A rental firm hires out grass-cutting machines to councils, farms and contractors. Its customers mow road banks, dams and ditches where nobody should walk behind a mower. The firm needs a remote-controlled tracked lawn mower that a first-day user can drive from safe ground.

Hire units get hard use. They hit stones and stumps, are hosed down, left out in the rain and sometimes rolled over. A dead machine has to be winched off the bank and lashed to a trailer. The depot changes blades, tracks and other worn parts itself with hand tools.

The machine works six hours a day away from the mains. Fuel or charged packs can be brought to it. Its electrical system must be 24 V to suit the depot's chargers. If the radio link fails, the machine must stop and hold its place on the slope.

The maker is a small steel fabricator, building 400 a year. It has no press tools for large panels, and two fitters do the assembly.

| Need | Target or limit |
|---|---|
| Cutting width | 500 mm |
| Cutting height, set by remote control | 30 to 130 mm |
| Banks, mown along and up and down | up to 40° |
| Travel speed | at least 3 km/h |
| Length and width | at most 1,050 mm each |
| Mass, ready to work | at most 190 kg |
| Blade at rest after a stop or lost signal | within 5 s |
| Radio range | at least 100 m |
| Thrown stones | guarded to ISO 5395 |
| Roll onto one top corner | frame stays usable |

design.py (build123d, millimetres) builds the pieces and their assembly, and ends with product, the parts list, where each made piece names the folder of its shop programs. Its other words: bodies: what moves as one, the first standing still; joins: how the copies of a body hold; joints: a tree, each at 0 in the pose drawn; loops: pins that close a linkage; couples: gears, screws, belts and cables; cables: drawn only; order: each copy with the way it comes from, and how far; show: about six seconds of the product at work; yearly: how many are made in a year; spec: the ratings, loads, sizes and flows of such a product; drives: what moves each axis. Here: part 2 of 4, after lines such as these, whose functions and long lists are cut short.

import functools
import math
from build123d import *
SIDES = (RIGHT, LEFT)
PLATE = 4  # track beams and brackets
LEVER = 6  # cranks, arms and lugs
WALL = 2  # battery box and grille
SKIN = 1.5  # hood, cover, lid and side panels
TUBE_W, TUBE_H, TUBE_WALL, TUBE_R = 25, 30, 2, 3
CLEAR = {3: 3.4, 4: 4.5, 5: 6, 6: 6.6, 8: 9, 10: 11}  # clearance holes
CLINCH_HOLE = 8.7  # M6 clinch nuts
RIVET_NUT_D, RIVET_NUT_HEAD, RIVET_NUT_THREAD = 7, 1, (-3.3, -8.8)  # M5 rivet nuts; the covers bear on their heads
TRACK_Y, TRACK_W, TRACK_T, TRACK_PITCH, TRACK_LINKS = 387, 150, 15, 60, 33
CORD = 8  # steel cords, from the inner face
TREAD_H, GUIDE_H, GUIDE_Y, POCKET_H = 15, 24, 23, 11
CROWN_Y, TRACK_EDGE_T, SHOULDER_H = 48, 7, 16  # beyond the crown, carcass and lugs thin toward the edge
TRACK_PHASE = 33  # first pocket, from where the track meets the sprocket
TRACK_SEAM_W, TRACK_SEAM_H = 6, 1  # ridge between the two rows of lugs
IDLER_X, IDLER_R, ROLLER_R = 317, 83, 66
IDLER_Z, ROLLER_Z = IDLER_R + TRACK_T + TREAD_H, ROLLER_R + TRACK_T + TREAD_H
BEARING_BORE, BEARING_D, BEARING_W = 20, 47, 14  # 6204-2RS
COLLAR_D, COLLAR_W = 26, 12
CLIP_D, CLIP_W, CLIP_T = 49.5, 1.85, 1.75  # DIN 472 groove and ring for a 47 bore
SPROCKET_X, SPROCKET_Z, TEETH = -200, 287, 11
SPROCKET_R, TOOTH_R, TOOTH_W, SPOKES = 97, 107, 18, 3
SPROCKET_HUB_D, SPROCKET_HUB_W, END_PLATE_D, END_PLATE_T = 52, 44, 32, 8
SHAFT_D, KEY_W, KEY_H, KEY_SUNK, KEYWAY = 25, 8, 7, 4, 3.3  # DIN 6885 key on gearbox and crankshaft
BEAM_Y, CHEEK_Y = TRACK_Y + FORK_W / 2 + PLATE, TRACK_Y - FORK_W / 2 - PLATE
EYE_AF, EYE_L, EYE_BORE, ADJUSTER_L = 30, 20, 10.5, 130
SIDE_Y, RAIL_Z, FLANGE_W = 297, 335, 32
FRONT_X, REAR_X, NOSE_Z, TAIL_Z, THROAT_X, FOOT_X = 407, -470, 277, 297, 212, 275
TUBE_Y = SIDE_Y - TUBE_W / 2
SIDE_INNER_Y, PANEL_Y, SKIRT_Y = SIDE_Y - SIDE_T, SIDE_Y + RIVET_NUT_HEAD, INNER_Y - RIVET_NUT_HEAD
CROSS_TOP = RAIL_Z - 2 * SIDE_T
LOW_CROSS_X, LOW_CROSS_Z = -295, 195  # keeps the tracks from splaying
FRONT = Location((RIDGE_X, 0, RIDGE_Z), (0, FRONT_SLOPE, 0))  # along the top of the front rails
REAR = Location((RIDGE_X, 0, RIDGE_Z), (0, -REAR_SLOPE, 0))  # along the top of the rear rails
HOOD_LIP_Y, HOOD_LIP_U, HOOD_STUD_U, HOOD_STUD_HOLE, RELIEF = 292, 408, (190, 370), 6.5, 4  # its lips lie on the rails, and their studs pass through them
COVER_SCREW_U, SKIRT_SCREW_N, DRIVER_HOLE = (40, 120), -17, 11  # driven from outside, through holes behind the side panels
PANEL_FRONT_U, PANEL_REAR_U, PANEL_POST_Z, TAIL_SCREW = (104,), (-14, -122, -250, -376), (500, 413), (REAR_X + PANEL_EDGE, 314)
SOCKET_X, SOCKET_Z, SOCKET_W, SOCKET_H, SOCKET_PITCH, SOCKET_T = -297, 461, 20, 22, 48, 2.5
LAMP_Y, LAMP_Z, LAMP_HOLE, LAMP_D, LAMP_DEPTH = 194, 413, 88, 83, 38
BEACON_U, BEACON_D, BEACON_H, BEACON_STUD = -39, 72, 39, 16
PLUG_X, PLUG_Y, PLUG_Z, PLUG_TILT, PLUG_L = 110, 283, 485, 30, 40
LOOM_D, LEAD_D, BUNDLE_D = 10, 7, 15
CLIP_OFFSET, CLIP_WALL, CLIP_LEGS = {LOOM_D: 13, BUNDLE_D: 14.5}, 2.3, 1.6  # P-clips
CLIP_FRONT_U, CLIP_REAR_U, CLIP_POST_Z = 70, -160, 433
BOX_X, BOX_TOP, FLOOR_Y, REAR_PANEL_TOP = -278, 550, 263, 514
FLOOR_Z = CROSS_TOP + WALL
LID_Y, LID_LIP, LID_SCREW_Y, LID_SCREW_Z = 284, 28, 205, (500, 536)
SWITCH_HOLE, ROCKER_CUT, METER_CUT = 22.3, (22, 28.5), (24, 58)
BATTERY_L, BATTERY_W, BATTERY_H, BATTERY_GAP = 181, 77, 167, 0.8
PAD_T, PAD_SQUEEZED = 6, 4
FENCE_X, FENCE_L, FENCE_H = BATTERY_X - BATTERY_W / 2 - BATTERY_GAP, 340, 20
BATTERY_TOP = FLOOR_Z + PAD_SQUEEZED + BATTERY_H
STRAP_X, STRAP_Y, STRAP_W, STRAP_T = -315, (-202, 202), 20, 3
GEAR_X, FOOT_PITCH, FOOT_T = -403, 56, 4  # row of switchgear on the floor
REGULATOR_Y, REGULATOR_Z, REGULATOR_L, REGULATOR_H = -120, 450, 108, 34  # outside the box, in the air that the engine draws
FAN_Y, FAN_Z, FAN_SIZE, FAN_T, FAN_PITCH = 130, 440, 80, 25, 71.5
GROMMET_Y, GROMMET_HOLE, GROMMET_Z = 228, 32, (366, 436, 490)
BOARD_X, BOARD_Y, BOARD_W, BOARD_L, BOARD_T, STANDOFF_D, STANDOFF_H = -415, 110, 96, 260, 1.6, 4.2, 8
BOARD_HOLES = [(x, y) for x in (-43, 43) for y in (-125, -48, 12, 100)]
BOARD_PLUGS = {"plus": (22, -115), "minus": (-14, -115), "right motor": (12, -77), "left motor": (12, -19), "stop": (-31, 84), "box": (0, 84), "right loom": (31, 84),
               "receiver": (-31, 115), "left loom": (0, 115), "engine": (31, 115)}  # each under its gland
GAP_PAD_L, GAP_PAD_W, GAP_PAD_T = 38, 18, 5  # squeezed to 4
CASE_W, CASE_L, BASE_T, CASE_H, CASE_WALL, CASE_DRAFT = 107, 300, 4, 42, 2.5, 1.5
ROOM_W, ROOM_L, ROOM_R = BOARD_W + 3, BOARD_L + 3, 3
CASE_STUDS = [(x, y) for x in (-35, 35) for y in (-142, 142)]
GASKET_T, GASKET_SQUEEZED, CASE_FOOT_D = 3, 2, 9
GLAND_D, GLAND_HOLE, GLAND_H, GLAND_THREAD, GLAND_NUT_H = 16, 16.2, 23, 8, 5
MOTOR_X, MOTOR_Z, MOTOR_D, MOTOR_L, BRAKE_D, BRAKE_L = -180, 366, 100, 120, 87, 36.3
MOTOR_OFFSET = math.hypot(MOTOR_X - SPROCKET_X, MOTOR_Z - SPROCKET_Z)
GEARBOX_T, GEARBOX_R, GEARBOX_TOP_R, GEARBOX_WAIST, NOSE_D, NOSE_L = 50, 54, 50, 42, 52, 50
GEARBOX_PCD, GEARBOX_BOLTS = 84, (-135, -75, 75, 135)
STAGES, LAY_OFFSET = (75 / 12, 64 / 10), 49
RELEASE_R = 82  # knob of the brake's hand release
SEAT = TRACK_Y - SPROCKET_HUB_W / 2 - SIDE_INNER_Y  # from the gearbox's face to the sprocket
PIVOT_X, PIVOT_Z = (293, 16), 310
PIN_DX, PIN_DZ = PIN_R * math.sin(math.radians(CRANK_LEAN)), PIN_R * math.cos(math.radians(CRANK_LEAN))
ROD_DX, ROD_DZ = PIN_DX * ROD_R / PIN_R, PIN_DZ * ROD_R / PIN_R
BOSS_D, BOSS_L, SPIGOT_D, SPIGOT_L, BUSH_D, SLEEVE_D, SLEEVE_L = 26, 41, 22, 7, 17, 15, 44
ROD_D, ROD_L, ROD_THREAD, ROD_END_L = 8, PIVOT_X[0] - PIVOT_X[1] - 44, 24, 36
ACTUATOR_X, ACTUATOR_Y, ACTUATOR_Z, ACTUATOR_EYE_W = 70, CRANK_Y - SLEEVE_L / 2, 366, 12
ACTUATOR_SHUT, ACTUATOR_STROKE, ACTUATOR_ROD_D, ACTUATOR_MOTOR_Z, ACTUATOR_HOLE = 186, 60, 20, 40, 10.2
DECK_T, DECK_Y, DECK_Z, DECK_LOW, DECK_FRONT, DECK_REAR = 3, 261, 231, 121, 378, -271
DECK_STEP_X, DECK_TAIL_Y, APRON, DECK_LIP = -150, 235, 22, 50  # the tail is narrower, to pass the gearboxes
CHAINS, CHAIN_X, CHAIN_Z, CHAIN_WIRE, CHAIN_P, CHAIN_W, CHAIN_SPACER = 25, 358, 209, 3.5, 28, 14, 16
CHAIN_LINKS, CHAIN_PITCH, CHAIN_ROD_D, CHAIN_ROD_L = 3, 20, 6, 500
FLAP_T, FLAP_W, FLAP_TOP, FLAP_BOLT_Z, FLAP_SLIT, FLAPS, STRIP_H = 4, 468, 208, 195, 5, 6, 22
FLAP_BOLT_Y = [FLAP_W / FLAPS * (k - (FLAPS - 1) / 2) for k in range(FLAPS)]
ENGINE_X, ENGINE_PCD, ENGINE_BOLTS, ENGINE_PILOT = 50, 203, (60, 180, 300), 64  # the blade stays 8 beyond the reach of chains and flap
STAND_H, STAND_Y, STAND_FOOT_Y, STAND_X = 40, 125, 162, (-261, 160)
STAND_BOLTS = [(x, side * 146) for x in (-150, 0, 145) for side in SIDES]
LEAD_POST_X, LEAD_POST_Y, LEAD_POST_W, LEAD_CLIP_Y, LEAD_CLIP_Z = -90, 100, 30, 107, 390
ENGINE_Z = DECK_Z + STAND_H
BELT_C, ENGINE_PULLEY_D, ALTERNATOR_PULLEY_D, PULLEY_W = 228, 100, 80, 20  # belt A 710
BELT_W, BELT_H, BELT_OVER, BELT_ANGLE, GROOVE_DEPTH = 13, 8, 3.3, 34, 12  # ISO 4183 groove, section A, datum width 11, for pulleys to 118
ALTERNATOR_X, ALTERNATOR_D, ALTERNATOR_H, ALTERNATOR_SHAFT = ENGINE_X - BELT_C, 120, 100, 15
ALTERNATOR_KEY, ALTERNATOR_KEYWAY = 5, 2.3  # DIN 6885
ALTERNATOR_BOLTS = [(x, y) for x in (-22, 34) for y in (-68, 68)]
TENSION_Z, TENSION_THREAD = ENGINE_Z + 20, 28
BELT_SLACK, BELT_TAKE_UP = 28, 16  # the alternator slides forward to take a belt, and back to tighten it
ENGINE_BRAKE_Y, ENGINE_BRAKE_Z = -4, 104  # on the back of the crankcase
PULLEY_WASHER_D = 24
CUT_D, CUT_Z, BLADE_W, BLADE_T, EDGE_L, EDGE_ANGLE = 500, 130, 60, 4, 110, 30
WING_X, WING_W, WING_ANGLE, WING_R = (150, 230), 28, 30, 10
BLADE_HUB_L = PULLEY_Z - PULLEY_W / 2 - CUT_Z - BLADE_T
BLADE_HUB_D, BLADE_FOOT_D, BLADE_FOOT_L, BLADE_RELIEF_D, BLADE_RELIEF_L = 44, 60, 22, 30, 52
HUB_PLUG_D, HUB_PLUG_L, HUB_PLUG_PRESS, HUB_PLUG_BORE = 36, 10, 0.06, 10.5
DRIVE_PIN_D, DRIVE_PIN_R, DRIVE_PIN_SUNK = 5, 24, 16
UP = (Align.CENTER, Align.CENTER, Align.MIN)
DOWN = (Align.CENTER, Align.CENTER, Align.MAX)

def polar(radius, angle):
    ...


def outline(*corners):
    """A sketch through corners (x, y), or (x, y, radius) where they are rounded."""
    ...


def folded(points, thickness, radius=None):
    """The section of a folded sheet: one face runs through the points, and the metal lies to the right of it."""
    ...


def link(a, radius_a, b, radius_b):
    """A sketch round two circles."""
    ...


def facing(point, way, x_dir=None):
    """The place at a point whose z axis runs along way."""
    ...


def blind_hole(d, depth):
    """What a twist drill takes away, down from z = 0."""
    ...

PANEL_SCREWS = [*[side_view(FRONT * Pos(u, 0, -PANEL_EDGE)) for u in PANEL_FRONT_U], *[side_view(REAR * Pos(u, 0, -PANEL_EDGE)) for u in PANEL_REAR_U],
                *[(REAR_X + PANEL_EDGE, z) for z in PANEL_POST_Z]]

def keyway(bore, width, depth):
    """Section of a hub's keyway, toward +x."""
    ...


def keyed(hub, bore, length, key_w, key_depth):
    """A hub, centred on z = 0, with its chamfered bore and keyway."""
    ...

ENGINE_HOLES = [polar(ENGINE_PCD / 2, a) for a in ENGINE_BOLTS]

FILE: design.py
def make_engine_stand():
    """A hat section that carries engine and alternator and covers the belt"""
    foot = DECK_Z + PLATE
    half = [(STAND_Y, ENGINE_Z), (STAND_Y, foot), (STAND_FOOT_Y, foot)]
    with BuildPart() as stand:
        with BuildSketch(Plane.YZ.offset(STAND_X[0])):
            add(folded([(-y, z) for y, z in half[::-1]] + half, PLATE))
        extrude(amount=STAND_X[1] - STAND_X[0])
        with BuildSketch(Plane.XY.offset(ENGINE_Z)):
            with Locations((ENGINE_X, 0)):
                Circle(ENGINE_PILOT / 2 + 0.25)
                with Locations(*ENGINE_HOLES):
                    Circle(CLEAR[8] / 2)
            with Locations((ALTERNATOR_X, 0)):
                with Locations(((BELT_SLACK - BELT_TAKE_UP) / 2, 0)):
                    SlotCenterToCenter(BELT_SLACK + BELT_TAKE_UP, 24)
                with Locations(*ALTERNATOR_BOLTS):
                    Circle(CLINCH_HOLE / 2)
            with Locations(*STAND_BOLTS):
                Circle(CLEAR[8] / 2)
        extrude(amount=-STAND_H, mode=Mode.SUBTRACT)
    return stand.part


def make_belt_guard():
    """Closes the stand's rear end and takes the belt's tension screw"""
    half = [(STAND_Y, DECK_Z + 1, 2), (STAND_Y, ENGINE_Z, 8), (34, ENGINE_Z, 8), (14, TENSION_Z + 13, 8)]
    with BuildPart() as guard:
        with BuildSketch():
            add(outline(*half, *[(-y, *rest) for y, *rest in half[::-1]]))
            with Locations((0, TENSION_Z)):
                Circle(CLEAR[8] / 2, mode=Mode.SUBTRACT)
        extrude(amount=PLATE)
    return guard.part


def make_front_belt_guard():
    """Closes the stand's front end"""
    with BuildPart() as guard:
        with BuildSketch():
            add(outline((-STAND_Y, DECK_Z + 1, 2), (STAND_Y, DECK_Z + 1, 2), (STAND_Y, ENGINE_Z, 8), (-STAND_Y, ENGINE_Z, 8)))
        extrude(amount=PLATE)
    return guard.part


def make_lead_post():
    """Stands on the engine stand, and takes the pull of the engine's leads off their terminals"""
    half, clip = LEAD_POST_W / 2, LEAD_CLIP_Z - ENGINE_Z
    with BuildPart() as post:
        with BuildSketch():
            add(outline((-half, 0), (half, 0), (half, clip + 10, 5), (-half, clip + 10, 5)))
            with Locations((LEAD_CLIP_Y - LEAD_POST_Y, clip)):
                Circle(5 / 2, mode=Mode.SUBTRACT)  # M5
        extrude(amount=LEVER)
    return post.part


GROOVE_FLOOR = BELT_W / 2 - GROOVE_DEPTH * math.tan(math.radians(BELT_ANGLE / 2))  # half its width


def pulley(pitch_d):
    """For one A-section belt"""
    rim, face = pitch_d / 2 + BELT_OVER, PULLEY_W / 2
    half = [(rim - GROOVE_DEPTH, GROOVE_FLOOR), (rim, BELT_W / 2), (rim, face - 0.5), (rim - 0.5, face), (0, face)]
    with BuildPart() as disc:
        with BuildSketch(Plane.XZ):
            add(outline(*half, *[(r, -z) for r, z in half[::-1]]))
        revolve(axis=Axis.Z)
    return disc.part


def make_engine_pulley():
    return keyed(pulley(ENGINE_PULLEY_D), SHAFT_D, PULLEY_W, KEY_W, KEYWAY)


def make_alternator_pulley():
    return keyed(pulley(ALTERNATOR_PULLEY_D), ALTERNATOR_SHAFT, PULLEY_W, ALTERNATOR_KEY, ALTERNATOR_KEYWAY)


def make_pulley_washer():
    """Holds the alternator's pulley against its shoulder"""
    with BuildPart() as washer:
        Cylinder(PULLEY_WASHER_D / 2, LEVER, align=UP)
        Hole(CLEAR[6] / 2)
    return washer.part


def make_blade_hub():
    """Stands on the blade; the crankshaft enters from the top"""
    body, foot, bore, relief, plug = BLADE_HUB_D / 2, BLADE_FOOT_D / 2, SHAFT_D / 2, BLADE_RELIEF_D / 2, HUB_PLUG_D / 2
    with BuildPart() as hub:
        with BuildSketch(Plane.XZ):
            add(outline((relief, HUB_PLUG_L), (plug, HUB_PLUG_L), (plug, 0.5), (plug + 0.5, 0), (foot - 1, 0), (foot, 1), (foot, BLADE_FOOT_L), (body, BLADE_FOOT_L + foot - body), (body, BLADE_HUB_L - 1), (body - 1, BLADE_HUB_L),
                        (bore + 0.5, BLADE_HUB_L), (bore, BLADE_HUB_L - 0.5), (bore, BLADE_RELIEF_L + relief - bore), (relief, BLADE_RELIEF_L)))
        revolve(axis=Axis.Z)
        with BuildSketch():
            add(keyway(SHAFT_D, KEY_W, KEYWAY))
        extrude(amount=BLADE_HUB_L, mode=Mode.SUBTRACT)
        with Locations(*[facing((0, end * DRIVE_PIN_R, 0), (0, 0, -1)) for end in (-1, 1)]):
            add(blind_hole(DRIVE_PIN_D, DRIVE_PIN_SUNK + 1), mode=Mode.SUBTRACT)
    return hub.part


def make_hub_plug():
    """Pressed into the hub's mouth, so that the bolt clamps the blade on solid steel"""
    with BuildPart() as plug:
        Cylinder((HUB_PLUG_D + HUB_PLUG_PRESS) / 2, HUB_PLUG_L, align=UP)
        chamfer(plug.edges().filter_by(GeomType.CIRCLE), 0.5)
        Hole(HUB_PLUG_BORE / 2)
    return plug.part


def blade_blank():
    """The blade as cut and bent, along x: the wing at +x trails toward +y"""
    corner = BLADE_W / 2 + (WING_R + BLADE_T) * math.tan(math.radians(WING_ANGLE / 2))
    with BuildPart() as blank:
        with BuildSketch():
            Circle(CUT_D / 2)
            Rectangle(CUT_D + 2, BLADE_W, mode=Mode.INTERSECT)
            Circle(10.5 / 2, mode=Mode.SUBTRACT)
            with Locations((-DRIVE_PIN_R, 0), (DRIVE_PIN_R, 0)):
                Circle(DRIVE_PIN_D / 2 + 0.25, mode=Mode.SUBTRACT)
        extrude(amount=BLADE_T)
        for turn in (0, 180):
            with BuildSketch(Plane(Rot(0, 0, turn) * Plane.YZ.offset(WING_X[0]).location)):
                out, up = polar(WING_W, WING_ANGLE)
                add(folded([(corner + out, up), (corner, 0), (0, 0)], BLADE_T, WING_R))
            extrude(amount=WING_X[1] - WING_X[0])
    return blank.part


def make_blade():
    with BuildPart() as blade:
        add(blade_blank())
        for turn in (0, 180):
            with BuildSketch(Plane(Rot(0, 0, turn) * Plane.YZ.offset(CUT_D / 2 - EDGE_L).location)):
                add(outline((-BLADE_W / 2, 0), (BLADE_T / math.tan(math.radians(EDGE_ANGLE)) - BLADE_W / 2, BLADE_T), (-BLADE_W / 2, BLADE_T)))
            extrude(amount=EDGE_L, mode=Mode.SUBTRACT)  # ground cutting edge
    return blade.part


def flap_corners():
    slit, root = FLAP_SLIT / 2, DECK_Z - DECK_LIP
    slits = [(a + b) / 2 for a, b in zip(FLAP_BOLT_Y, FLAP_BOLT_Y[1:])]
    leaves = [corner for y in slits for corner in ((y - slit, DECK_LOW, 2), (y - slit, root, 2), (y + slit, root, 2), (y + slit, DECK_LOW, 2))]
    return [(-FLAP_W / 2, DECK_LOW, 3), *leaves, (FLAP_W / 2, DECK_LOW, 3), (FLAP_W / 2, FLAP_TOP, 3), (-FLAP_W / 2, FLAP_TOP, 3)]


def make_rear_flap():
    """Slit into leaves"""
    with BuildPart() as flap:
        with BuildSketch():
            add(outline(*flap_corners()))
            with Locations(*[(y, FLAP_BOLT_Z) for y in FLAP_BOLT_Y]):
                Circle(CLEAR[6] / 2, mode=Mode.SUBTRACT)
        extrude(amount=FLAP_T)
    return flap.part


def make_flap_strip():
    """Clamps the rear flap to the deck"""
    with BuildPart() as strip:
        with BuildSketch():
            RectangleRounded(FLAP_W, STRIP_H, 3)
            with Locations(*[(y, 0) for y in FLAP_BOLT_Y]):
                Circle(CLEAR[6] / 2, mode=Mode.SUBTRACT)
        extrude(amount=DECK_T)
    return strip.part


def make_battery_strap():
    """A hat over both batteries"""
    leg, foot = BATTERY_L + 1.5 * BATTERY_GAP + STRAP_T, FLOOR_Z + STRAP_T
    half = [(leg, BATTERY_TOP + STRAP_T), (leg, foot), (STRAP_Y[1] + 10, foot)]
    with BuildPart() as strap:
        with BuildSketch(Plane.YZ):
            add(folded([(-y, z) for y, z in half[::-1]] + half, STRAP_T))
        extrude(amount=STRAP_W / 2, both=True)
        with Locations(*[(0, y, foot) for y in STRAP_Y]):
            Hole(CLEAR[6] / 2, STRAP_T)
    return strap.part


def make_battery_fence():
    """Stands on the floor behind the batteries"""
    with BuildPart() as fence:
        with BuildSketch():
            add(outline((-FENCE_L / 2, 0), (FENCE_L / 2, 0), (FENCE_L / 2, FENCE_H, 5), (-FENCE_L / 2, FENCE_H, 5)))
        extrude(amount=WALL)
    return fence.part


PAD_CORNERS = [(x * (BATTERY_W / 2 - 2), y * BATTERY_L, 4) for x, y in ((-1, -1), (1, -1), (1, 1), (-1, 1))]


def make_battery_pad():
    """Soft closed-cell foam under both batteries, which the strap squeezes by a third"""
    with BuildPart() as pad:
        with BuildSketch():
            add(outline(*PAD_CORNERS))
        extrude(amount=PAD_T)
    return pad.part


def make_controller_board():
    """The bare board: microcontroller, tilt sensor, two MOSFET bridges, lift relays and switched outputs"""
    with BuildPart() as board:
        with BuildSketch():
            Rectangle(BOARD_W, BOARD_L)
            with Locations(*BOARD_HOLES):
                Circle(3.2 / 2, mode=Mode.SUBTRACT)
        extrude(amount=BOARD_T)
    return board.part


def make_controller_base():
    """Takes the bridges' heat through the gap pads, and spreads it into the box's floor"""
    with BuildPart() as base:
        with BuildSketch():
            RectangleRounded(CASE_W, CASE_L, 5)
            with Locations(*CASE_STUDS):
                Circle(CLEAR[4] / 2, mode=Mode.SUBTRACT)
            with Locations(*BOARD_HOLES):
                Circle(STANDOFF_D / 2, mode=Mode.SUBTRACT)  # M3 clinch standoffs
        extrude(amount=BASE_T)
    return base.part


def gasket_corners(rim):
    return [(x * (ROOM_W / 2 + rim), y * (ROOM_L / 2 + rim), ROOM_R + rim) for x, y in ((-1, -1), (1, -1), (1, 1), (-1, 1))]


GASKET_W = (CASE_W - ROOM_W) / 2


def make_controller_gasket():
    """Closed-cell foam, which the cover squeezes by a third"""
    with BuildPart() as gasket:
        with BuildSketch():
            add(outline(*gasket_corners(GASKET_W)))
            add(outline(*gasket_corners(0)), mode=Mode.SUBTRACT)
        extrude(amount=GASKET_T)
    return gasket.part


def controller_dome(wall):
    """The room under the controller's cover, grown by a wall."""
    with BuildPart() as dome:
        with BuildSketch():
            RectangleRounded(ROOM_W + 2 * wall, ROOM_L + 2 * wall, ROOM_R + wall)
        extrude(amount=CASE_H - CASE_WALL + wall, taper=CASE_DRAFT)
        fillet(dome.edges().group_by(Axis.Z)[-1], 1 + wall)
    return dome.part


def make_controller_cover():
    """Its rim is z = 0; four feet stop it on the base"""
    with BuildPart() as cover:
        with BuildSketch():
            RectangleRounded(CASE_W, CASE_L, 5)
        extrude(amount=CASE_WALL)
        add(controller_dome(CASE_WALL))
        add(controller_dome(0), mode=Mode.SUBTRACT)
        with Locations(*CASE_STUDS):
            Cylinder(CASE_FOOT_D / 2, GASKET_SQUEEZED, align=DOWN)
            Hole(CLEAR[4] / 2)
        with Locations(*BOARD_PLUGS.values()):
            Hole(GLAND_HOLE / 2)
    return cover.part


# ---------------------------------------------------------------- Bought: tracks and drives

TRACK_WHEELS = (((SPROCKET_X, SPROCKET_Z), SPROCKET_R), ((IDLER_X, IDLER_Z), IDLER_R), ((-IDLER_X, IDLER_Z), IDLER_R))


def track_wraps():
    """For each wheel: centre, radius, and the angles from upright at which the track meets and leaves it."""
    leave = [math.degrees(math.atan2(a[1] - b[1], b[0] - a[0]) + math.asin((ra - rb) / math.dist(a, b))) % 360
             for (a, ra), (b, rb) in zip(TRACK_WHEELS, TRACK_WHEELS[1:] + TRACK_WHEELS[:1])]
    return [(*wheel_at, meet, leaves) for wheel_at, meet, leaves in zip(TRACK_WHEELS, [leave[-1] - 360, *leave], leave)]


def on_wheel(centre, radius, angle):
    return Vector(centre) + Vector(polar(radius, 90 - angle))


def track_outline(height):
    wraps = track_wraps()
    with BuildSketch() as shape:
        with BuildLine():
            for (centre, radius, meet, leave), (next_centre, next_radius, _, _) in zip(wraps, wraps[1:] + wraps[:1]):
                ThreePointArc(*[on_wheel(centre, radius + height, a) for a in (meet, (meet + leave) / 2, leave)])
                Line(on_wheel(centre, radius + height, leave), on_wheel(next_centre, next_radius + height, leave))
        make_face()
    return shape.sketch


def along_track(run):
    """The place on the track's inner face after so much of its cord; z points outward."""
    wraps = track_wraps()
    while True:
        for (centre, radius, meet, leave), (next_centre, next_radius, _, _) in zip(wraps, wraps[1:] + wraps[:1]):
            arc = math.radians(leave - meet) * (radius + CORD)
            straight = (on_wheel(next_centre, next_radius, leave) - on_wheel(centre, radius, leave)).length
            if run < arc + straight:
                angle = meet + (leave - meet) * min(run / arc, 1)
                return Location((centre[0], 0, centre[1]), (0, angle, 0)) * Pos(max(run - arc, 0), 0, radius)
            run -= arc + straight


def make_track():
    crest = [(7, -29), (0, -11), (10, 3), (17, 6), (17, 11), (9, 14), (2, 29)]  # half of a zigzag lug
    top = Plane.XY.offset(TRACK_T + TREAD_H + 1)
    with BuildPart() as lug:
        with BuildSketch(top):
            add(outline(*crest, *[(-x, -y) for x, y in crest]))
        extrude(amount=2 - TRACK_T - TREAD_H)
        draft(lug.faces().filter_by(Plane.XY, reverse=True), top, 11)
    with BuildPart() as tread:
        with Locations((0, -41), (0, 41)):
            add(lug.part)
        with BuildSketch(Plane.YZ):
            half = [(TRACK_W / 2 - 0.5, 0), (TRACK_W / 2 - 0.5, SHOULDER_H), (CROWN_Y - 4, TRACK_T + TREAD_H + 2)]
            add(outline(*half, *[(-y, z) for y, z in half[::-1]]))
        extrude(amount=TRACK_PITCH, both=True, mode=Mode.INTERSECT)
        with Locations((0, 0, -IDLER_R)):
            Cylinder(IDLER_Z, TRACK_W, rotation=(90, 0, 0), mode=Mode.INTERSECT)  # crowned, to roll round the idlers
    with BuildPart() as guide:
        for z, length, width in ((2, 27, 17), (-GUIDE_H, 9, 7)):
            with BuildSketch(Plane.XY.offset(z)):
                Rectangle(length, width)
        loft()
    with BuildPart() as pocket:
        for z, length in ((-3, 40), (POCKET_H, 22)):
            with BuildSketch(Plane.XY.offset(z)):
                Rectangle(length, TOOTH_W + 3)
        loft()
    pockets = [along_track(TRACK_PHASE + k * TRACK_PITCH) for k in range(TRACK_LINKS)]
    bars = [along_track(TRACK_PHASE + (k + 0.5) * TRACK_PITCH) for k in range(TRACK_LINKS)]
    with BuildPart() as track:
        with BuildSketch(Plane.XZ):
            add(track_outline(TRACK_T))
            add(track_outline(0), mode=Mode.SUBTRACT)
        extrude(amount=TRACK_W / 2, both=True)
        for side in SIDES:
            edge = track.faces().sort_by(Axis.Y)[::-side][0]
            chamfer(edge.outer_wire().edges(), TRACK_T - TRACK_EDGE_T, TRACK_W / 2 - CROWN_Y, reference=edge)
        with BuildSketch(Plane.XZ):
            add(track_outline(TRACK_T + TRACK_SEAM_H))
            add(track_outline(TRACK_T - 1), mode=Mode.SUBTRACT)
        extrude(amount=TRACK_SEAM_W / 2, both=True)
        with Locations(*bars):
            add(tread.part)
        with Locations(*[bar * Pos(0, side * GUIDE_Y) for bar in bars for side in SIDES]):
            add(guide.part)
        with Locations(*pockets):
            add(pocket.part, mode=Mode.SUBTRACT)
    return track.part


def stepped(*steps):
    """A round part along z from steps (diameter, from, to)."""
    with BuildPart() as part:
        for diameter, start, end in steps:
            with Locations((0, 0, (start + end) / 2)):
                Cylinder(diameter / 2, abs(end - start))
    return part.part


def keyed_shaft(steps, diameter, key, key_z, thread, tip, inward):
    """A stepped shaft with a key's seat toward +x, key = (width, depth, length), and a thread (d, depth) in its tip."""
    with BuildPart() as shaft:
        add(stepped(*steps))
        with BuildSketch(Plane.YZ.offset(diameter / 2 - key[1])):
            with Locations((0, key_z)):
                SlotOverall(key[2], key[0], rotation=90)
        extrude(amount=key[1], mode=Mode.SUBTRACT)
        add(stepped((thread[0], tip, tip + inward * thread[1])), mode=Mode.SUBTRACT)
    return shaft.part


LAY_PINION_D = 2 * LAY_OFFSET / (1 + STAGES[1])
MOTOR_PINION_D = 2 * (MOTOR_OFFSET - LAY_OFFSET) / (1 + STAGES[0])
OUTPUT_TIP = SEAT + SPROCKET_HUB_W - 1


def gearbox_outline(wall):
    with BuildSketch() as shape:
        Circle(GEARBOX_R - wall)
        with Locations((MOTOR_OFFSET, 0)):
            Circle(GEARBOX_TOP_R - wall)
        Rectangle(MOTOR_OFFSET, 2 * (GEARBOX_WAIST - wall), align=(Align.MIN, Align.CENTER))
    return shape.sketch


def make_gearbox():
    """Its face is z = 0, the output's axis is z, and the motor lies toward +x"""
    with BuildPart() as box:
        with BuildSketch():
            add(gearbox_outline(0))
        extrude(amount=-GEARBOX_T)
        chamfer(box.edges().group_by(Axis.Z)[0] + box.edges().group_by(Axis.Z)[-1], 1.5)
        with BuildSketch(Plane.XY.offset(-16)):
            add(gearbox_outline(8))
        extrude(amount=-28, mode=Mode.SUBTRACT)  # gear chamber
        add(stepped((NOSE_D, 0, NOSE_L)))  # holds two ball bearings and the lip seal
        chamfer(box.edges().group_by(Axis.Z)[-1], 1)
        add(stepped((32.1, -20, NOSE_L)), mode=Mode.SUBTRACT)
        with Locations((LAY_OFFSET, 0)):
            add(stepped((10.1, -48, -8)), mode=Mode.SUBTRACT)
        with Locations((MOTOR_OFFSET, 0)):
            add(stepped((12.1, -GEARBOX_T, -20), (64, -2, 0)), mode=Mode.SUBTRACT)
            add(make_ring(82, 88, 1.5))  # rim of the round cover
            with PolarLocations(36.5, 4, start_angle=30):
                Cylinder(3.2, 2, align=UP)  # the motor's screws
        with Locations(*[polar(GEARBOX_PCD / 2, a) for a in GEARBOX_BOLTS]):
            add(stepped((8, -14.5, 0)), mode=Mode.SUBTRACT)  # M8
    return box.part


def make_gearbox_output():
    """Gears are drawn at their pitch circles"""
    return keyed_shaft([(LAY_PINION_D * STAGES[1] - 0.2, -31, -16.1), (32, -17, SEAT), (SHAFT_D - 0.02, SEAT, OUTPUT_TIP)], SHAFT_D, (KEY_W, KEY_SUNK, 32), SEAT + SPROCKET_HUB_W / 2, (8, 20), OUTPUT_TIP, -1)


def make_gearbox_layshaft():
    """Wheel of the first stage and pinion of the second"""
    return stepped((10, -47.9, -8.1), (LAY_PINION_D, -33, -17), (MOTOR_PINION_D * STAGES[0] - 0.2, -43, -33))


def make_drive_motor():
    """Magnet can and end shields, from the gearbox along -z; the gland points along -x"""
    with BuildPart() as motor:
        add(stepped((MOTOR_D, -14, 0), (MOTOR_D - 4, -MOTOR_L + 14, -14), (MOTOR_D, -MOTOR_L, -MOTOR_L + 14)))
        add(stepped((66, -MOTOR_L + 12, -12), (12.1, -MOTOR_L, 0)), mode=Mode.SUBTRACT)
        with Locations(facing((2 - MOTOR_D / 2, 0, GROMMET_Y - (SIDE_INNER_Y - GEARBOX_T)), (-1, 0, 0))):
            add(stepped((22, -3, 6), (18, 6, 16)))
    return motor.part


def make_motor_armature():
    """Pinion, shaft, core, commutator and brake disc"""
    return stepped((MOTOR_PINION_D, 6.5, 17), (12, -MOTOR_L - 14, 6.5), (64, -88, -12.1), (30, -MOTOR_L + 12.1, -88), (56, -MOTOR_L - 5.6, -MOTOR_L - 0.1))


def make_motor_brake():
    """Closed by springs; opened by its coil, or for towing by the lever toward +x"""
    with BuildPart() as brake:
        Cylinder(BRAKE_D / 2, BRAKE_L, align=DOWN)
        chamfer(brake.edges().group_by(Axis.Z)[0], 1.5)
        add(stepped((58, -5.7, 0), (14, -16, 0), (48, -BRAKE_L, 1 - BRAKE_L)), mode=Mode.SUBTRACT)
        with Locations(facing((0, 0, -12), (1, 0, 0))):
            add(stepped((16, BRAKE_D / 2 - 3, BRAKE_D / 2 + 6), (8, BRAKE_D / 2 + 6, RELEASE_R - 10), (16, RELEASE_R - 10, RELEASE_R + 10)))
    return brake.part


def make_actuator():
    """From its rear pin along +x, with the motor above the tube."""
    nose = ACTUATOR_SHUT - 22
    with BuildPart() as actuator:
        with BuildSketch(Plane.YZ.offset(13)):
            with Locations((0, ACTUATOR_MOTOR_Z / 2)):
                RectangleRounded(40, ACTUATOR_MOTOR_Z + 42, 14)
        extrude(amount=20)
        fillet(actuator.edges().group_by(Axis.X)[0], 3)
        with BuildSketch(Plane.YZ.offset(22)):
            with Locations((0, ACTUATOR_MOTOR_Z / 2)):
                RectangleRounded(42, ACTUATOR_MOTOR_Z + 44, 15)
                RectangleRounded(39, ACTUATOR_MOTOR_Z + 41, 13.5, mode=Mode.SUBTRACT)
        extrude(amount=0.8, mode=Mode.SUBTRACT)  # seam of the gear case
        for start, end, size in ((33, 58, 38), (58, nose - 9, 34), (nose - 9, nose, 37)):
            with BuildSketch(Plane.YZ.offset(start)):
                RectangleRounded(size, size, 8)
                if size == 34:
                    with GridLocations(size, 13, 2, 2):
                        Circle(1.6, mode=Mode.SUBTRACT)  # flutes of the extrusion
            extrude(amount=end - start)
        with Locations(facing((nose, 0, 0), (1, 0, 0))):
            with GridLocations(25, 25, 2, 2):
                Cylinder(2.5, 1.5, align=UP)  # screws of the nose
        with Locations(facing((0, 0, ACTUATOR_MOTOR_Z), (1, 0, 0))):
            add(stepped((39, 33, 116), (40, 116, 122)))
            with Locations((0, 0, 122)):
                Cone(12, 7, 8, align=UP)
                with PolarLocations(16, 2, start_angle=70):
                    Cylinder(2.5, 2, align=UP)  # tie screws
        with BuildSketch(Plane.XZ):
            add(link((0, 0), 10, (14, 0), 10))
            Circle(ACTUATOR_HOLE / 2, mode=Mode.SUBTRACT)
        extrude(amount=ACTUATOR_EYE_W / 2, both=True)
        with Locations(facing((0, 0, 0), (1, 0, 0))):
            add(stepped((ACTUATOR_ROD_D + 0.1, 40, nose)), mode=Mode.SUBTRACT)
    return actuator.part


def make_actuator_rod():
    """From its pin along -x."""
    with BuildPart() as rod:
        with Locations(facing((0, 0, 0), (1, 0, 0))):
            add(stepped((ACTUATOR_ROD_D, 41 - ACTUATOR_SHUT, 10)))
        chamfer(rod.edges().group_by(Axis.X)[-1], 1.5)
        with Locations(facing((0, 0, 0), (0, 1, 0))):
            Hole(ACTUATOR_HOLE / 2)
    return rod.part


FILLER, FILLER_L = facing((-45, -55, 45), (0, *polar(1, 136))), 140


def make_engine_block():
    """About the crankshaft, standing on its foot: sump, crankcase, finned cylinder toward +x, starter and oil filler"""
    with BuildPart() as block:
        add(stepped((ENGINE_PILOT, -4, 0), (172, 0, 38)))
        with Locations(*ENGINE_HOLES):
            Cylinder(20, 22, align=UP)
        with BuildSketch(Plane.XY.offset(38)):
            RectangleRounded(165, 150, 45)
        extrude(amount=90)
        with Locations((130, 0, 82)):
            Box(130, 68, 66)
            with GridLocations(9, 0, 10, 1):
                Box(3, 104, 88)  # cooling fins
        with BuildSketch(Plane.YZ.offset(195)):
            with Locations((0, 82)):
                RectangleRounded(80, 76, 14)
        extrude(amount=15, taper=10)  # valve cover
        with Locations((-38, 92)):
            add(stepped((54, 40, 128)))  # starter motor
        with Locations(facing((-65, 92, 70), (-1, 0, 0))):
            add(stepped((6, -3, 12)))  # its terminal
        with Locations(FILLER):
            add(stepped((22, 0, FILLER_L)))  # oil filler neck
        add(stepped((30.1, -4, 128)), mode=Mode.SUBTRACT)
        with Locations(*ENGINE_HOLES):
            Cylinder(8 / 2, 22, align=UP, mode=Mode.SUBTRACT)  # M8
    return block.part


def make_engine_cowl():
    """Blower housing with the recoil starter, fuel tank, air filter and starter grip"""
    with BuildPart() as grip:
        with BuildSketch():
            SlotOverall(56, 22, rotation=90)
        extrude(amount=16)
        fillet(grip.edges().filter_by(Plane.XY), 7)
    with BuildPart() as cowl:
        for z, front, width in ((128, 203, 250), (166, 200, 256), (196, 158, 236), (210, 112, 200)):
            with BuildSketch(Plane.XY.offset(z)):
                add(outline((-108, -width / 2, 50), (front, -width / 2 + 25, 60), (front, width / 2 - 25, 60), (-108, width / 2, 50)))
        loft(ruled=True)
        with Locations((0, 0, 210)):
            Cone(82, 68, 19, align=UP)
            with PolarLocations(62, 20):
                Box(34, 6, 19, align=UP, mode=Mode.SUBTRACT)  # air inlets
        add(stepped((164, 128, 170)), mode=Mode.SUBTRACT)
        with BuildSketch(Plane.XY.offset(129)):
            with Locations((-156, 0)):
                RectangleRounded(108, 152, 26)
        extrude(amount=84)  # 1.2 L tank
        with Locations((-178, 36)):
            add(stepped((40, 213, 219), (52, 219, 233)))  # its cap
        with BuildSketch(Plane.XY.offset(56)):
            with Locations((105, 118)):
                RectangleRounded(115, 62, 14)
        extrude(amount=76)  # air filter
        with Locations((-160, 95, 140)):
            Box(14, 150, 10, align=(Align.CENTER, Align.CENTER, Align.MIN))
        with Locations((-160, 163)):
            add(stepped((12, 140, 172)))
        with Locations((-160, 163, 170)):
            add(grip.part)
    return cowl.part


def make_engine_silencer():
    """On the right of the cylinder, in a slotted guard"""
    with BuildPart() as silencer:
        with BuildSketch(Plane.XY.offset(42)):
            with Locations((128, -112)):
                RectangleRounded(125, 66, 16)
        extrude(amount=78)
        with Locations((128, -145, 81)):
            with GridLocations(14, 0, 7, 1):
                Box(6, 4, 50, mode=Mode.SUBTRACT)  # slots of its guard
        with Locations(facing((185, -34, 82), (0, -1, 0))):
            add(stepped((18, 0, 56)))  # exhaust pipe
    return silencer.part


def make_engine_brake():
    """Its spring puts a pad on the flywheel and earths the magneto, unless its solenoid is fed. Lever and pad lie inside, undrawn"""
    with BuildPart() as brake:
        with BuildSketch(Plane.YZ.offset(-82.5)):
            with Locations((ENGINE_BRAKE_Y, ENGINE_BRAKE_Z)):
                RectangleRounded(50, 46, 4)
        extrude(amount=-14)
        with Locations(facing((-105, ENGINE_BRAKE_Y, ENGINE_BRAKE_Z), (0, 1, 0))):
            add(stepped((28, -22, 22)))  # solenoid
    return brake.part


def make_oil_cap():
    with BuildPart() as cap:
        Cylinder(18, 16, align=UP)
        fillet(cap.edges().group_by(Axis.Z)[-1], 4)
    return cap.part


def make_fuel_label():
    """On the tank, beside its cap"""
    with BuildPart() as label:
        with BuildSketch():
            RectangleRounded(55, 60, 4)
        extrude(amount=0.5)
    return label.part


CRANK_KEY_L, CRANK_KEY_Z = 63, -46


def make_crankshaft():
    """Keyed output end, main journal and flywheel"""
    return keyed_shaft([(SHAFT_D - 0.02, -80, -10), (30, -10, 135), (156, 128.1, 162)], SHAFT_D, (KEY_W, KEY_SUNK, CRANK_KEY_L), CRANK_KEY_Z, (10, 34), -80, 1)


def make_alternator():
    """Its foot has slots, to tension the belt"""
    with BuildPart() as alternator:
        with BuildSketch():
            RectangleRounded(118, 156, 8)
            with Locations(*[(x + (BELT_TAKE_UP - BELT_SLACK) / 2, y) for x, y in ALTERNATOR_BOLTS]):
                SlotCenterToCenter(BELT_SLACK + BELT_TAKE_UP, CLEAR[6], mode=Mode.SUBTRACT)
        extrude(amount=8)
        add(stepped((ALTERNATOR_D, 8, ALTERNATOR_H)))
        chamfer(alternator.edges().group_by(Axis.Z)[-1], 6)
        with Locations((0, 0, 36)):
            with PolarLocations(ALTERNATOR_D / 2, 24, start_angle=7.5):
                Box(8, 6, 52, align=UP, mode=Mode.SUBTRACT)  # cooling ribs
        with Locations(facing((-62, 0, TENSION_Z - ENGINE_Z), (1, 0, 0))):
            add(stepped((20, 0, 12)))
            add(stepped((8, 0, TENSION_THREAD)), mode=Mode.SUBTRACT)  # M8, for the tension screw
        add(stepped((20.1, 0, 40), (82, 36, 84)), mode=Mode.SUBTRACT)
    return alternator.part


def make_alternator_rotor():
    return keyed_shaft([(ALTERNATOR_SHAFT - 0.02, -29.5, -10), (20, -10, 40), (80, 36.1, 83.9)], ALTERNATOR_SHAFT, (5, 3, 16), -20, (6, 18), -29.5, 1)


def make_belt():
    """Round the alternator's pulley at the origin and the engine's toward +x, with its flanks as they close up in the grooves"""
    pitch_line = link((0, 0), ALTERNATOR_PULLEY_D / 2, (BELT_C, 0), ENGINE_PULLEY_D / 2).wire()
    narrow = BELT_W / 2 - BELT_H * math.tan(math.radians(BELT_ANGLE / 2))
    start = pitch_line.edges().filter_by(GeomType.LINE)[0]
    outward = (start @ 0.5 - Vector(BELT_C / 2, 0)).normalized()
    outward = (outward - (start % 0) * outward.dot(start % 0)).normalized()
    with BuildPart() as belt:
        with BuildSketch(Plane(origin=start @ 0, x_dir=outward, z_dir=start % 0)):
            add(outline((BELT_OVER, -BELT_W / 2), (BELT_OVER, BELT_W / 2), (BELT_OVER - BELT_H, narrow), (BELT_OVER - BELT_H, -narrow)))
        sweep(path=pitch_line)
    return belt.part


def make_chain():
    """Hangs from the rod at the origin. Its links swing as one"""
    radius = (CHAIN_W - CHAIN_WIRE) / 2
    with BuildPart() as ring:
        with BuildSketch(Plane.XZ, mode=Mode.PRIVATE) as loop:
            SlotOverall(CHAIN_P + CHAIN_WIRE, 2 * radius, rotation=90)
        with BuildSketch():
            with Locations((radius, 0)):
                Circle(CHAIN_WIRE / 2)
        sweep(path=loop.sketch.wire())
    return Part([Location((0, 0, CHAIN_ROD_D / 2 - CHAIN_P / 2 - k * (CHAIN_P - 0.02)), (0, 0, 90 * k)) * ring.part.solid() for k in range(CHAIN_LINKS)])


# ---------------------------------------------------------------- Bought: electrics


def make_lamp():
    """Housing with nine reflector cups; its back is z = 0."""
    with BuildPart() as lamp:
        add(stepped((6, -13, 0), (LAMP_D, 14, LAMP_DEPTH - 3)))
        Cone(26, LAMP_D / 2 - 2, 14, align=UP)
        with Locations((0, 0, LAMP_DEPTH - 3), *[(*polar(27, 45 * k), LAMP_DEPTH - 3) for k in range(8)]):
            Cone(3, 9.8, 11, align=DOWN, mode=Mode.SUBTRACT)
    return lamp.part


def make_lamp_lens():
    with BuildPart() as lens:
        add(stepped((LAMP_D, LAMP_DEPTH - 3, LAMP_DEPTH)))
        fillet(lens.edges().group_by(Axis.Z)[-1], 2)
    return lens.part


def make_beacon():
    """Its lead is potted in the stud."""
    return stepped((BEACON_D, 0, 8), (10, -BEACON_STUD, 0))


def make_beacon_lens():
    with BuildPart() as lens:
        with BuildSketch(Plane.XZ):
            add(outline((0, 8), (BEACON_D / 2, 8), (BEACON_D / 2, 18), (BEACON_D / 2 - 2, 19), (BEACON_D / 2 - 4, BEACON_H, 4), (0, BEACON_H)))
        revolve(axis=Axis.Z)
        with Locations((0, 0, 9)):
            with PolarLocations(BEACON_D / 2, 36):
                Box(1.6, 2.4, 12, align=UP, mode=Mode.SUBTRACT)  # flutes
    return lens.part


def make_transmitter():
    """On its back, with the aerial toward +x."""
    with BuildPart() as radio:
        for z, length, width in ((0, 130, 126), (14, 152, 154), (42, 156, 158), (58, 140, 140)):
            with BuildSketch(Plane.XY.offset(z)):
                RectangleRounded(length, width, 24)
        loft(ruled=True)
        with Locations((-40, 0, 58)):
            Box(42, 72, 3, mode=Mode.SUBTRACT)  # display
        with Locations((16, -40, 58), (16, 40, 58)):
            Cylinder(25, 8, mode=Mode.SUBTRACT)
            Sphere(12)
            add(stepped((4, 0, 16), (7, 16, 26)))  # sticks
        with Locations((56, -54, 55), (56, 54, 55)):
            add(stepped((9, 0, 6), (3.5, 6, 18)))
        with Locations(*[facing((75, y, 36), (1, 0, 0.3)) for y in (-50, 50)]):
            add(stepped((10, -4, 7), (3.5, 7, 20)))  # toggle switches
        with Locations((74, 0, 18)):
            Box(16, 62, 14)  # carrying bail
        with Locations(facing((74, 0, 38), (1, 0, 0))):
            add(stepped((12, 0, 27)))
        with Locations(Location((95, 0, 38), (0, 5, 0))):
            Cone(5, 3.5, 60, align=UP)  # aerial
    return radio.part


POSTS = [(-26, end * 72) for end in (-1, 1)]


def make_battery():
    """Sealed block with two bolted terminals"""
    with BuildPart() as battery:
        with BuildSketch():
            RectangleRounded(BATTERY_W, BATTERY_L, 4)
        extrude(amount=BATTERY_H)
        fillet(battery.edges().group_by(Axis.Z)[-1], 3)
        with Locations(*[(x, y, BATTERY_H) for x, y in POSTS]):
            add(stepped((14, 0, 3), (8, 3, 11)))  # bolted terminals
    return battery.part

def footed(width, height, studs, round_can=False):
    """A unit on a two-hole foot along x, with terminal studs at y on its top"""
    with BuildPart() as unit:
        with BuildSketch():
            RectangleRounded(FOOT_PITCH + 12, 22, 5)
            with GridLocations(FOOT_PITCH, 0, 2, 1):
                Circle(CLEAR[4] / 2, mode=Mode.SUBTRACT)
        extrude(amount=FOOT_T)
        with BuildSketch():
            Circle(width / 2) if round_can else RectangleRounded(42, width, 4)
        extrude(amount=height)
        for y in studs:
            with Locations((0, y, height)):
                add(stepped((10, 0, 4), (6, 4, 14)))
    return unit.part


def make_contactor():
    return footed(46, 58, (-13, 13))


def make_fuse_holder():
    return footed(50, 24, (-16, 16))


def make_starter_solenoid():
    return footed(42, 46, (-12, 12), round_can=True)


def make_regulator():
    with BuildPart() as regulator:
        add(footed(REGULATOR_L, REGULATOR_H, ()))
        with Locations((0, 0, REGULATOR_H)):
            with GridLocations(0, 9, 1, 11):
                Box(42, 5, 24, mode=Mode.SUBTRACT)  # fins
    return regulator.part


def make_receiver():
    with BuildPart() as receiver:
        add(footed(30, 16, ()))
        with Locations(*[facing((x, 14, 10), (lean, 1, 0), (0, 0, 1)) for x, lean in ((-6, -0.25), (6, 0.25))]):
            add(stepped((2, -2, 88)))  # whisker aerials
    return receiver.part


BARREL_L, BLOCK_H = 19, 45


def panel_device(rise):
    """Collar and threaded barrel of a 22 mm device; the panel's face is z = 0."""
    return stepped((29.5, 0, rise), (22, -BARREL_L, 0))


def make_stop_button():
    with BuildPart() as body:
        add(panel_device(11))
        add(stepped((18.3, 5, 11)), mode=Mode.SUBTRACT)
        add(stepped((60, 0, 1)))  # yellow ground
    return body.part


def make_stop_head():
    with BuildPart() as head:
        add(stepped((18, 10.2, 18), (38, 17, 30)))
        fillet(head.edges().group_by(Axis.Z)[-1], 6)
    return head.part


def make_key_switch():
    with BuildPart() as switch:
        add(panel_device(12))
        with BuildSketch(Plane.YZ):
            with Locations((0, 29)):
                Circle(14)
                with Locations((0, 6)):
                    Circle(3.5, mode=Mode.SUBTRACT)
            with Locations((0, 14)):
                Rectangle(10, 8)
        extrude(amount=3, both=True)  # the key
    return switch.part


def make_switch_ring():
    with BuildPart() as ring:
        Cylinder(29 / 2, 6, align=DOWN)
        with PolarLocations(29 / 2, 12):
            Cylinder(1.4, 6, align=DOWN, mode=Mode.SUBTRACT)
        Hole(22 / 2)
    return ring.part


def make_contact_block():
    """Behind a 22 mm device; its bayonet is drawn as a thread"""
    with BuildPart() as block:
        with Locations((0, 0, 6 - BARREL_L)):
            Box(29, 29, 10, align=DOWN)
            with GridLocations(10, 0, 2, 1):
                Box(9.7, 38, BLOCK_H + 6 - BARREL_L, align=DOWN)
            Cylinder(22 / 2, 6, align=DOWN, mode=Mode.SUBTRACT)
    return block.part


def snap_in(cut, rim, depth):
    """A device that snaps into a rectangular cut-out in the skin; the panel's face is z = 0."""
    across, along = cut
    with BuildPart() as device:
        Box(across + 3, along + 3, rim, align=UP)
        chamfer(device.edges().group_by(Axis.Z)[-1], 0.8)
        Box(across - 0.3, along - 0.3, depth, align=DOWN)
        with BuildSketch(Plane.YZ):
            for end in (-1, 1):
                add(outline((end * (along / 2 - 0.2), -SKIN), (end * (along / 2 + 0.5), -SKIN - 0.3), (end * (along / 2 - 0.2), -10)))
        extrude(amount=4, both=True)  # barbs
    return device.part


def make_rocker_switch():
    with BuildPart() as switch:
        add(snap_in(ROCKER_CUT, 2.2, 17))
        with BuildSketch(Plane.YZ):
            add(outline((-12, 2), (12, 2), (12, 7), (0, 3.5), (-12, 3)))
        extrude(amount=9, both=True)
    return switch.part


def make_charge_meter():
    with BuildPart() as meter:
        add(snap_in(METER_CUT, 2.5, 16))
        with Locations((0, 0, 2.5)):
            Box(16, 46, 1, mode=Mode.SUBTRACT)  # display
    return meter.part


def make_charge_socket():
    with BuildPart() as socket:
        with BuildSketch():
            for end in (-1, 1):
                add(link((0, 0), 17, (end * SOCKET_PITCH / 2, 0), 6))
            with GridLocations(SOCKET_PITCH, 0, 2, 1):
                Circle(CLEAR[3] / 2, mode=Mode.SUBTRACT)
        extrude(amount=SOCKET_T)
        Box(SOCKET_W - 0.3, SOCKET_H - 0.3, 18, align=DOWN)
        Box(SOCKET_W + 2, SOCKET_H + 2, SOCKET_T + 4, align=UP)  # its flap, shut
        chamfer(socket.edges().group_by(Axis.Z)[-1], 1)
    return socket.part


def make_fan():
    """Draws air through the rear box"""
    with BuildPart() as frame:
        with BuildSketch():
            RectangleRounded(FAN_SIZE, FAN_SIZE, 4)
            Circle(FAN_SIZE / 2 - 2, mode=Mode.SUBTRACT)
            with GridLocations(FAN_PITCH, FAN_PITCH, 2, 2):
                Circle(4.3 / 2, mode=Mode.SUBTRACT)
        extrude(amount=FAN_T)
        with PolarLocations(0, 2, angular_range=180, start_angle=45):
            Box(FAN_SIZE - 2, 4, 3, align=UP)  # struts
        Cylinder(17, FAN_T - 1, align=UP)
        with Locations(*[Location((0, 0, 14), (0, 0, k * 360 / 7)) * Location((26, 0, 0), (40, 0, 0)) for k in range(7)]):
            Box(20, 20, 1.2)  # blades
    return frame.part


def make_grommet():
    """For the front wall of the rear box. The membrane that grips and seals each lead is drawn as one opening"""
    with BuildPart() as grommet:
        add(stepped((GROMMET_HOLE + 5, 0, 2.5), (GROMMET_HOLE, -WALL, 0)))
        with Locations((0, 0, -WALL)):
            Cone(GROMMET_HOLE / 2 - 1, GROMMET_HOLE / 2 + 1.2, 3, align=DOWN)  # push-in lip
        Hole(GROMMET_HOLE / 2 - 3)
    return grommet.part


def make_gland():
    """Body, seal and dome nut are drawn as one, open for the thickest lead; the wall's outer face is z = 0"""
    with BuildPart() as gland:
        add(stepped((GLAND_D, -GLAND_THREAD, 7), (18, 15, GLAND_H)))
        fillet(gland.edges().group_by(Axis.Z)[-1], 3)
        for start, end in ((0, 5.5), (6.5, 15)):
            with BuildSketch(Plane.XY.offset(start)):
                RegularPolygon(19 / 2, 6, major_radius=False)
            extrude(amount=end - start)
        Hole(LOOM_D / 2)
    return gland.part


def make_gland_nut():
    with BuildPart() as nut:
        with BuildSketch():
            RegularPolygon(22 / 2, 6, major_radius=False)
            Circle(GLAND_D / 2, mode=Mode.SUBTRACT)
        extrude(amount=-GLAND_NUT_H)
    return nut.part


def make_gap_pad():
    """Under one half bridge"""
    with BuildPart() as pad:
        Box(GAP_PAD_L, GAP_PAD_W, GAP_PAD_T, align=UP)
    return pad.part


def make_loom_clip(d):
    """P-clip: its screw is the z axis, and the loom runs along y. Band and rubber lining are drawn as one"""
    offset, rise = CLIP_OFFSET[d], d / 2 + CLIP_WALL
    with BuildPart() as clip:
        with BuildSketch(Plane.XZ):
            add(outline((-offset, 0), (6, 0), (6, CLIP_LEGS), (-offset, CLIP_LEGS)))
        extrude(amount=6, both=True)
        with Locations(facing((-offset, 0, rise), (0, 1, 0))):
            Cylinder(rise, 14.4)
            Hole(d / 2)
        Hole(5.3 / 2)
    return clip.part


def make_plug():
    """Mated two-pole plug and socket, along z."""
    with BuildPart() as plug:
        Box(13, 16, PLUG_L)
        Box(16, 19, 16)
        Hole(LEAD_D / 2)
        with Locations((9, 0, 2)):
            Box(3, 6, 14)  # latch
    return plug.part


# ---------------------------------------------------------------- Bought: standard parts

ACROSS_FLATS = {3: 5.5, 4: 7, 5: 8, 6: 10, 8: 13, 10: 16}
HEAD_H = {6: 4, 8: 5.3, 10: 6.4}
NUT_H = {3: 2.4, 4: 3.2, 5: 4.7, 6: 5.2, 8: 6.8, 10: 8.4}
LOCK_NUT_H = {4: 5, 5: 6.2, 6: 7, 8: 9.2, 10: 11.4}
PAN_HEAD = {3: (5.6, 2.4), 4: (8, 3.1), 5: (9.5, 3.7)}
BUTTON_HEAD = {8: (14, 4.4, 0.7, 5, 2.6)}  # ISO 7380: diameter, height, rim, key, depth of the socket


def hexagon(d, height):
    flat = ACROSS_FLATS[d] / 2
    with BuildPart() as part:
        with BuildSketch():
            RegularPolygon(flat, 6, major_radius=False)
        extrude(amount=height)
        Cone(flat + 2 * height, flat - 0.1, height, align=UP, mode=Mode.INTERSECT)
    return part.part


def shank(d, length):
    with BuildPart() as part:
        Cylinder(d / 2, length, align=DOWN)
        chamfer(part.edges().group_by(Axis.Z)[0], d / 14)
    return part.part


@functools.cache
def make_bolt(d, length):
    with BuildPart() as bolt:
        add(hexagon(d, HEAD_H[d]))
        add(shank(d, length))
    return bolt.part


@functools.cache
def make_pan_screw(d, length):
    across, height = PAN_HEAD[d]
    with BuildPart() as screw:
        Cylinder(across / 2, height, align=UP)
        fillet(screw.edges().group_by(Axis.Z)[-1], 0.55 * height)
        with Locations((0, 0, height)):
            for turn in (0, 90):
                Box(d, d / 5, height, rotation=(0, 0, turn), mode=Mode.SUBTRACT)
        add(shank(d, length))
    return screw.part


@functools.cache
def make_button_screw(d, length):
    across, height, rim, key, depth = BUTTON_HEAD[d]
    with BuildPart() as screw:
        with BuildSketch(Plane.XZ):
            with BuildLine():
                Polyline((0.6 * key, height), (0, height), (0, 0), (across / 2, 0), (across / 2, rim))
                RadiusArc((0.6 * key, height), (across / 2, rim), d)
            make_face()
        revolve(axis=Axis.Z)
        with BuildSketch(Plane.XY.offset(height)):
            RegularPolygon(key / 2, 6, major_radius=False)
        extrude(amount=-depth, mode=Mode.SUBTRACT)
        add(shank(d, length))
    return screw.part


@functools.cache
def make_nut(d, height=None, nylon=False):
    with BuildPart() as nut:
        add(hexagon(d, height or NUT_H[d]))
        if nylon:
            Cylinder(0.45 * ACROSS_FLATS[d], LOCK_NUT_H[d], align=UP)
        Hole(d / 2)
    return nut.part


@functools.cache
def make_ring(bore, outside, height):
    """Washers, spacers, standoffs and bearing rings."""
    with BuildPart() as ring:
        Cylinder(outside / 2, height, align=UP)
        Hole(bore / 2)
    return ring.part


def make_bush(bore, outside, length, flange):
    with BuildPart() as bush:
        add(stepped((flange, 0, 1), (outside, 1 - length, 0)))
        Hole(bore / 2)
    return bush.part


def make_clinch_nut():
    with BuildPart() as nut:
        add(stepped((11, 0, 4), (CLINCH_HOLE, -0.9, 0)))
        Hole(6 / 2)
    return nut.part


def make_rivet_nut():
    """As set, but without the collar that folds out behind the wall"""
    with BuildPart() as nut:
        add(stepped((10, 0, RIVET_NUT_HEAD), (RIVET_NUT_D, RIVET_NUT_THREAD[1], 0)))
        Hole(5 / 2)
        add(stepped((5.6, RIVET_NUT_THREAD[0], RIVET_NUT_HEAD)), mode=Mode.SUBTRACT)
    return nut.part


@functools.cache
def make_clinch_stud(d, length):
    with BuildPart() as stud:
        Cylinder(d / 2, length, align=UP)
        chamfer(stud.edges().group_by(Axis.Z)[-1], 0.12 * d)
    return stud.part


def make_circlip():
    with BuildPart() as ring:
        with BuildSketch():
            Circle(CLIP_D / 2)
            with Locations((0, -0.9)):
                Circle(CLIP_D / 2 - 3.5, mode=Mode.SUBTRACT)
            with Locations((-6, -21), (6, -21)):
                Circle(2.8)
                Circle(1.25, mode=Mode.SUBTRACT)  # for the pliers
            Rectangle(7, CLIP_D, align=(Align.CENTER, Align.MAX), mode=Mode.SUBTRACT)
        extrude(amount=CLIP_T)
    return ring.part


def make_spring_pin(d, length):
    """As fitted; free, it is 0.6 larger than its hole."""
    with BuildPart() as pin:
        Cylinder(d / 2, length, align=DOWN)
        chamfer(pin.edges().filter_by(GeomType.CIRCLE), 1, 0.5)
        Hole(d / 2 - 1)
        Box(0.6, d, length, align=(Align.CENTER, Align.MAX, Align.MAX), mode=Mode.SUBTRACT)
    return pin.part


def make_key(width, height, length):
    with BuildPart() as key:
        with BuildSketch():
            SlotOverall(length, width)
        extrude(amount=height)
    return key.part


def make_rod_end():
    """The ball's bore runs along y, the shank along -z."""
    with BuildPart() as body:
        Cylinder(11, 9, rotation=(90, 0, 0))
        add(stepped((12.5, -ROD_END_L, -9.5)))
        with BuildSketch(Plane.XY.offset(-ROD_END_L)):
            RegularPolygon(7, 6, major_radius=False)
        extrude(amount=5)
        add(stepped((8, -ROD_END_L, 16 - ROD_END_L)), mode=Mode.SUBTRACT)  # M8
        Sphere(7.97, mode=Mode.SUBTRACT)
    return body.part


def make_rod_end_ball():
    with BuildPart() as ball:
        Sphere(7.94)
        Box(16, 12, 16, mode=Mode.INTERSECT)
        Cylinder(8 / 2, 12, rotation=(90, 0, 0), mode=Mode.SUBTRACT)
    return ball.part


# ---------------------------------------------------------------- Places; right before left, rear before front


def outward(side, x, y, z):
    return facing((x, side * y, z), (0, side, 0))


def inward(side, x, y, z):
    return facing((x, side * y, z), (0, -side, 0))


def forward(x, y=0, z=0):
    return facing((x, y, z), (1, 0, 0))


def backward(x, y, z):
    return facing((x, y, z), (-1, 0, 0))


def downward(x, y, z):
    return facing((x, y, z), (0, 0, -1))


def alongside(side, y, thickness, x=0, z=0):
    """For a plate that is drawn in x and z, with its inner face y from the middle."""
    return facing((x, side * y + max(side, 0) * thickness, z), (0, -1, 0))


def athwart(side, x, y, z, thickness):
    """For a plate that stands out from the side, centred on x."""
    return facing((x - side * thickness / 2, side * y, z), (side, 0, 0), (0, side, 0))


def raised(places, *heights):
    return [place * Pos(0, 0, height) for place in places for height in heights]


def on_forks(wheels):
    """At the ends of their axles: on the beams, then on the cheeks."""
    return [*raised(wheels, BEAM_Y - TRACK_Y), *[wheel_at * downward(0, 0, CHEEK_Y - TRACK_Y) for wheel_at in wheels]]


def on_adjusters(x, way):
    """Along each adjuster's screw, facing its idler or away from it."""
    return [facing((end * x, side * y, IDLER_Z), (end * way, 0, 0)) for y in (BEAM_Y + EYE_L / 2, CHEEK_Y - EYE_L / 2) for side, end in CORNERS]


def key_seat(place, shaft_d, sunk, z):
    return place * facing((shaft_d / 2 - sunk, 0, z), (1, 0, 0), (0, 0, 1))


CORNERS = [(side, end) for side in SIDES for end in (-1, 1)]
WASHER_T = {4: 0.8, 5: 1, 6: 1.6, 8: 1.6, 10: 2}
LARGE_WASHER_T, DECK_WASHER_T = 2.5, 2

# Frame
FORK_Y = (ACTUATOR_Y - ACTUATOR_EYE_W / 2 - 0.5 - PLATE, ACTUATOR_Y + ACTUATOR_EYE_W / 2 + 0.5)
BOSS_Y = SIDE_INNER_Y + SPIGOT_L
CROSS_MEMBERS = [*[facing((x, 0, CROSS_TOP - TUBE_W / 2), (1, 0, 0), (0, -1, 0)) for x in (REAR_X + TUBE_H, BOX_X)], Location((FRONT_X - TUBE_W / 2, 0, CROSS_TOP), (0, 0, 90)),
                 facing((LOW_CROSS_X, 0, LOW_CROSS_Z), (1, 0, 0), (0, -1, 0))]
LAMP_X = FRONT_X - LAMP_DEPTH
LAMPS = [forward(LAMP_X, side * LAMP_Y, LAMP_Z) for side in SIDES]
PANEL_NUTS = [outward(side, x, SIDE_Y, z) for side in SIDES for x, z in PANEL_SCREWS]
COVER_NUTS = [FRONT * outward(side, u, SKIRT_Y, SKIRT_SCREW_N) for side in SIDES for u in COVER_SCREW_U]
HOOD_STUDS = [FRONT * downward(u, side * TUBE_Y, SKIN) for side in SIDES for u in HOOD_STUD_U]
HOOD_WASHERS = raised(HOOD_STUDS, SKIN + TUBE_H)
LID_NUTS = [place(x, side * LID_SCREW_Y, z) for place, x, z in zip((backward, forward), (REAR_X - WALL, BOX_X), LID_SCREW_Z) for side in SIDES]
CLIP_NUTS = [place for side in SIDES for place in (REAR * facing((CLIP_REAR_U, side * TUBE_Y, -TUBE_H), (0, 0, -1), (0, side, 0)),
                                                   FRONT * facing((CLIP_FRONT_U, side * TUBE_Y, -TUBE_H), (0, 0, -1), (0, side, 0)),
                                                   facing((FRONT_X - TUBE_H, side * TUBE_Y, CLIP_POST_Z), (-1, 0, 0), (0, side, 0)))]
FRAME_NUTS = PANEL_NUTS + LID_NUTS + CLIP_NUTS
TAIL_WASHERS = [outward(side, TAIL_SCREW[0], SIDE_Y, TAIL_SCREW[1]) for side in SIDES]
ON_COVER = RIVET_NUT_HEAD + SKIN

# Running gear
IDLERS = [outward(side, end * IDLER_X, TRACK_Y, IDLER_Z) for side, end in CORNERS]
ROLLERS = [outward(side, 0, TRACK_Y, ROLLER_Z) for side in SIDES]
WHEELS = IDLERS + ROLLERS
BEARINGS = raised(WHEELS, -COLLAR_W / 2 - BEARING_W, COLLAR_W / 2)
COLLARS = [wheel_at * facing((0, 0, end * (COLLAR_W / 2 + BEARING_W)), (0, 0, end)) for wheel_at in WHEELS for end in (-1, 1)]
EYES, AXLE_WASHERS = on_forks(IDLERS), on_forks(ROLLERS)
EYE_WASHERS = raised(EYES, EYE_L)
TOOTH_WAY = along_track(TRACK_PHASE).z_axis.direction.rotate(Axis.Y, 4 * 360 / TEETH)  # the tooth over the keyway
GEARBOXES = [facing((SPROCKET_X, side * SIDE_INNER_Y, SPROCKET_Z), (0, side, 0), (MOTOR_X - SPROCKET_X, 0, MOTOR_Z - SPROCKET_Z)) for side in SIDES]
OUTPUTS = [facing(gearbox.position, (0, side, 0), TOOTH_WAY) for side, gearbox in zip(SIDES, GEARBOXES)]
LAYSHAFTS = [gearbox * Pos(LAY_OFFSET, 0) for gearbox in GEARBOXES]
MOTORS = [outward(side, MOTOR_X, SIDE_INNER_Y - GEARBOX_T, MOTOR_Z) for side in SIDES]
BRAKES = [facing(motor_at.position, (0, side, 0), (0, 0, 1)) * Pos(0, 0, -MOTOR_L) for side, motor_at in zip(SIDES, MOTORS)]
SPROCKETS = raised(OUTPUTS, SEAT + SPROCKET_HUB_W / 2)
SPROCKET_WASHERS = raised(SPROCKETS, SPROCKET_HUB_W / 2)

# Lift: the front pivot comes first
PIVOTS = [(side, x) for x in PIVOT_X for side in SIDES]
PIN_X, PIN_Z, ROD_Z = PIVOT_X[0] + PIN_DX, PIVOT_Z + PIN_DZ, PIVOT_Z + ROD_DZ
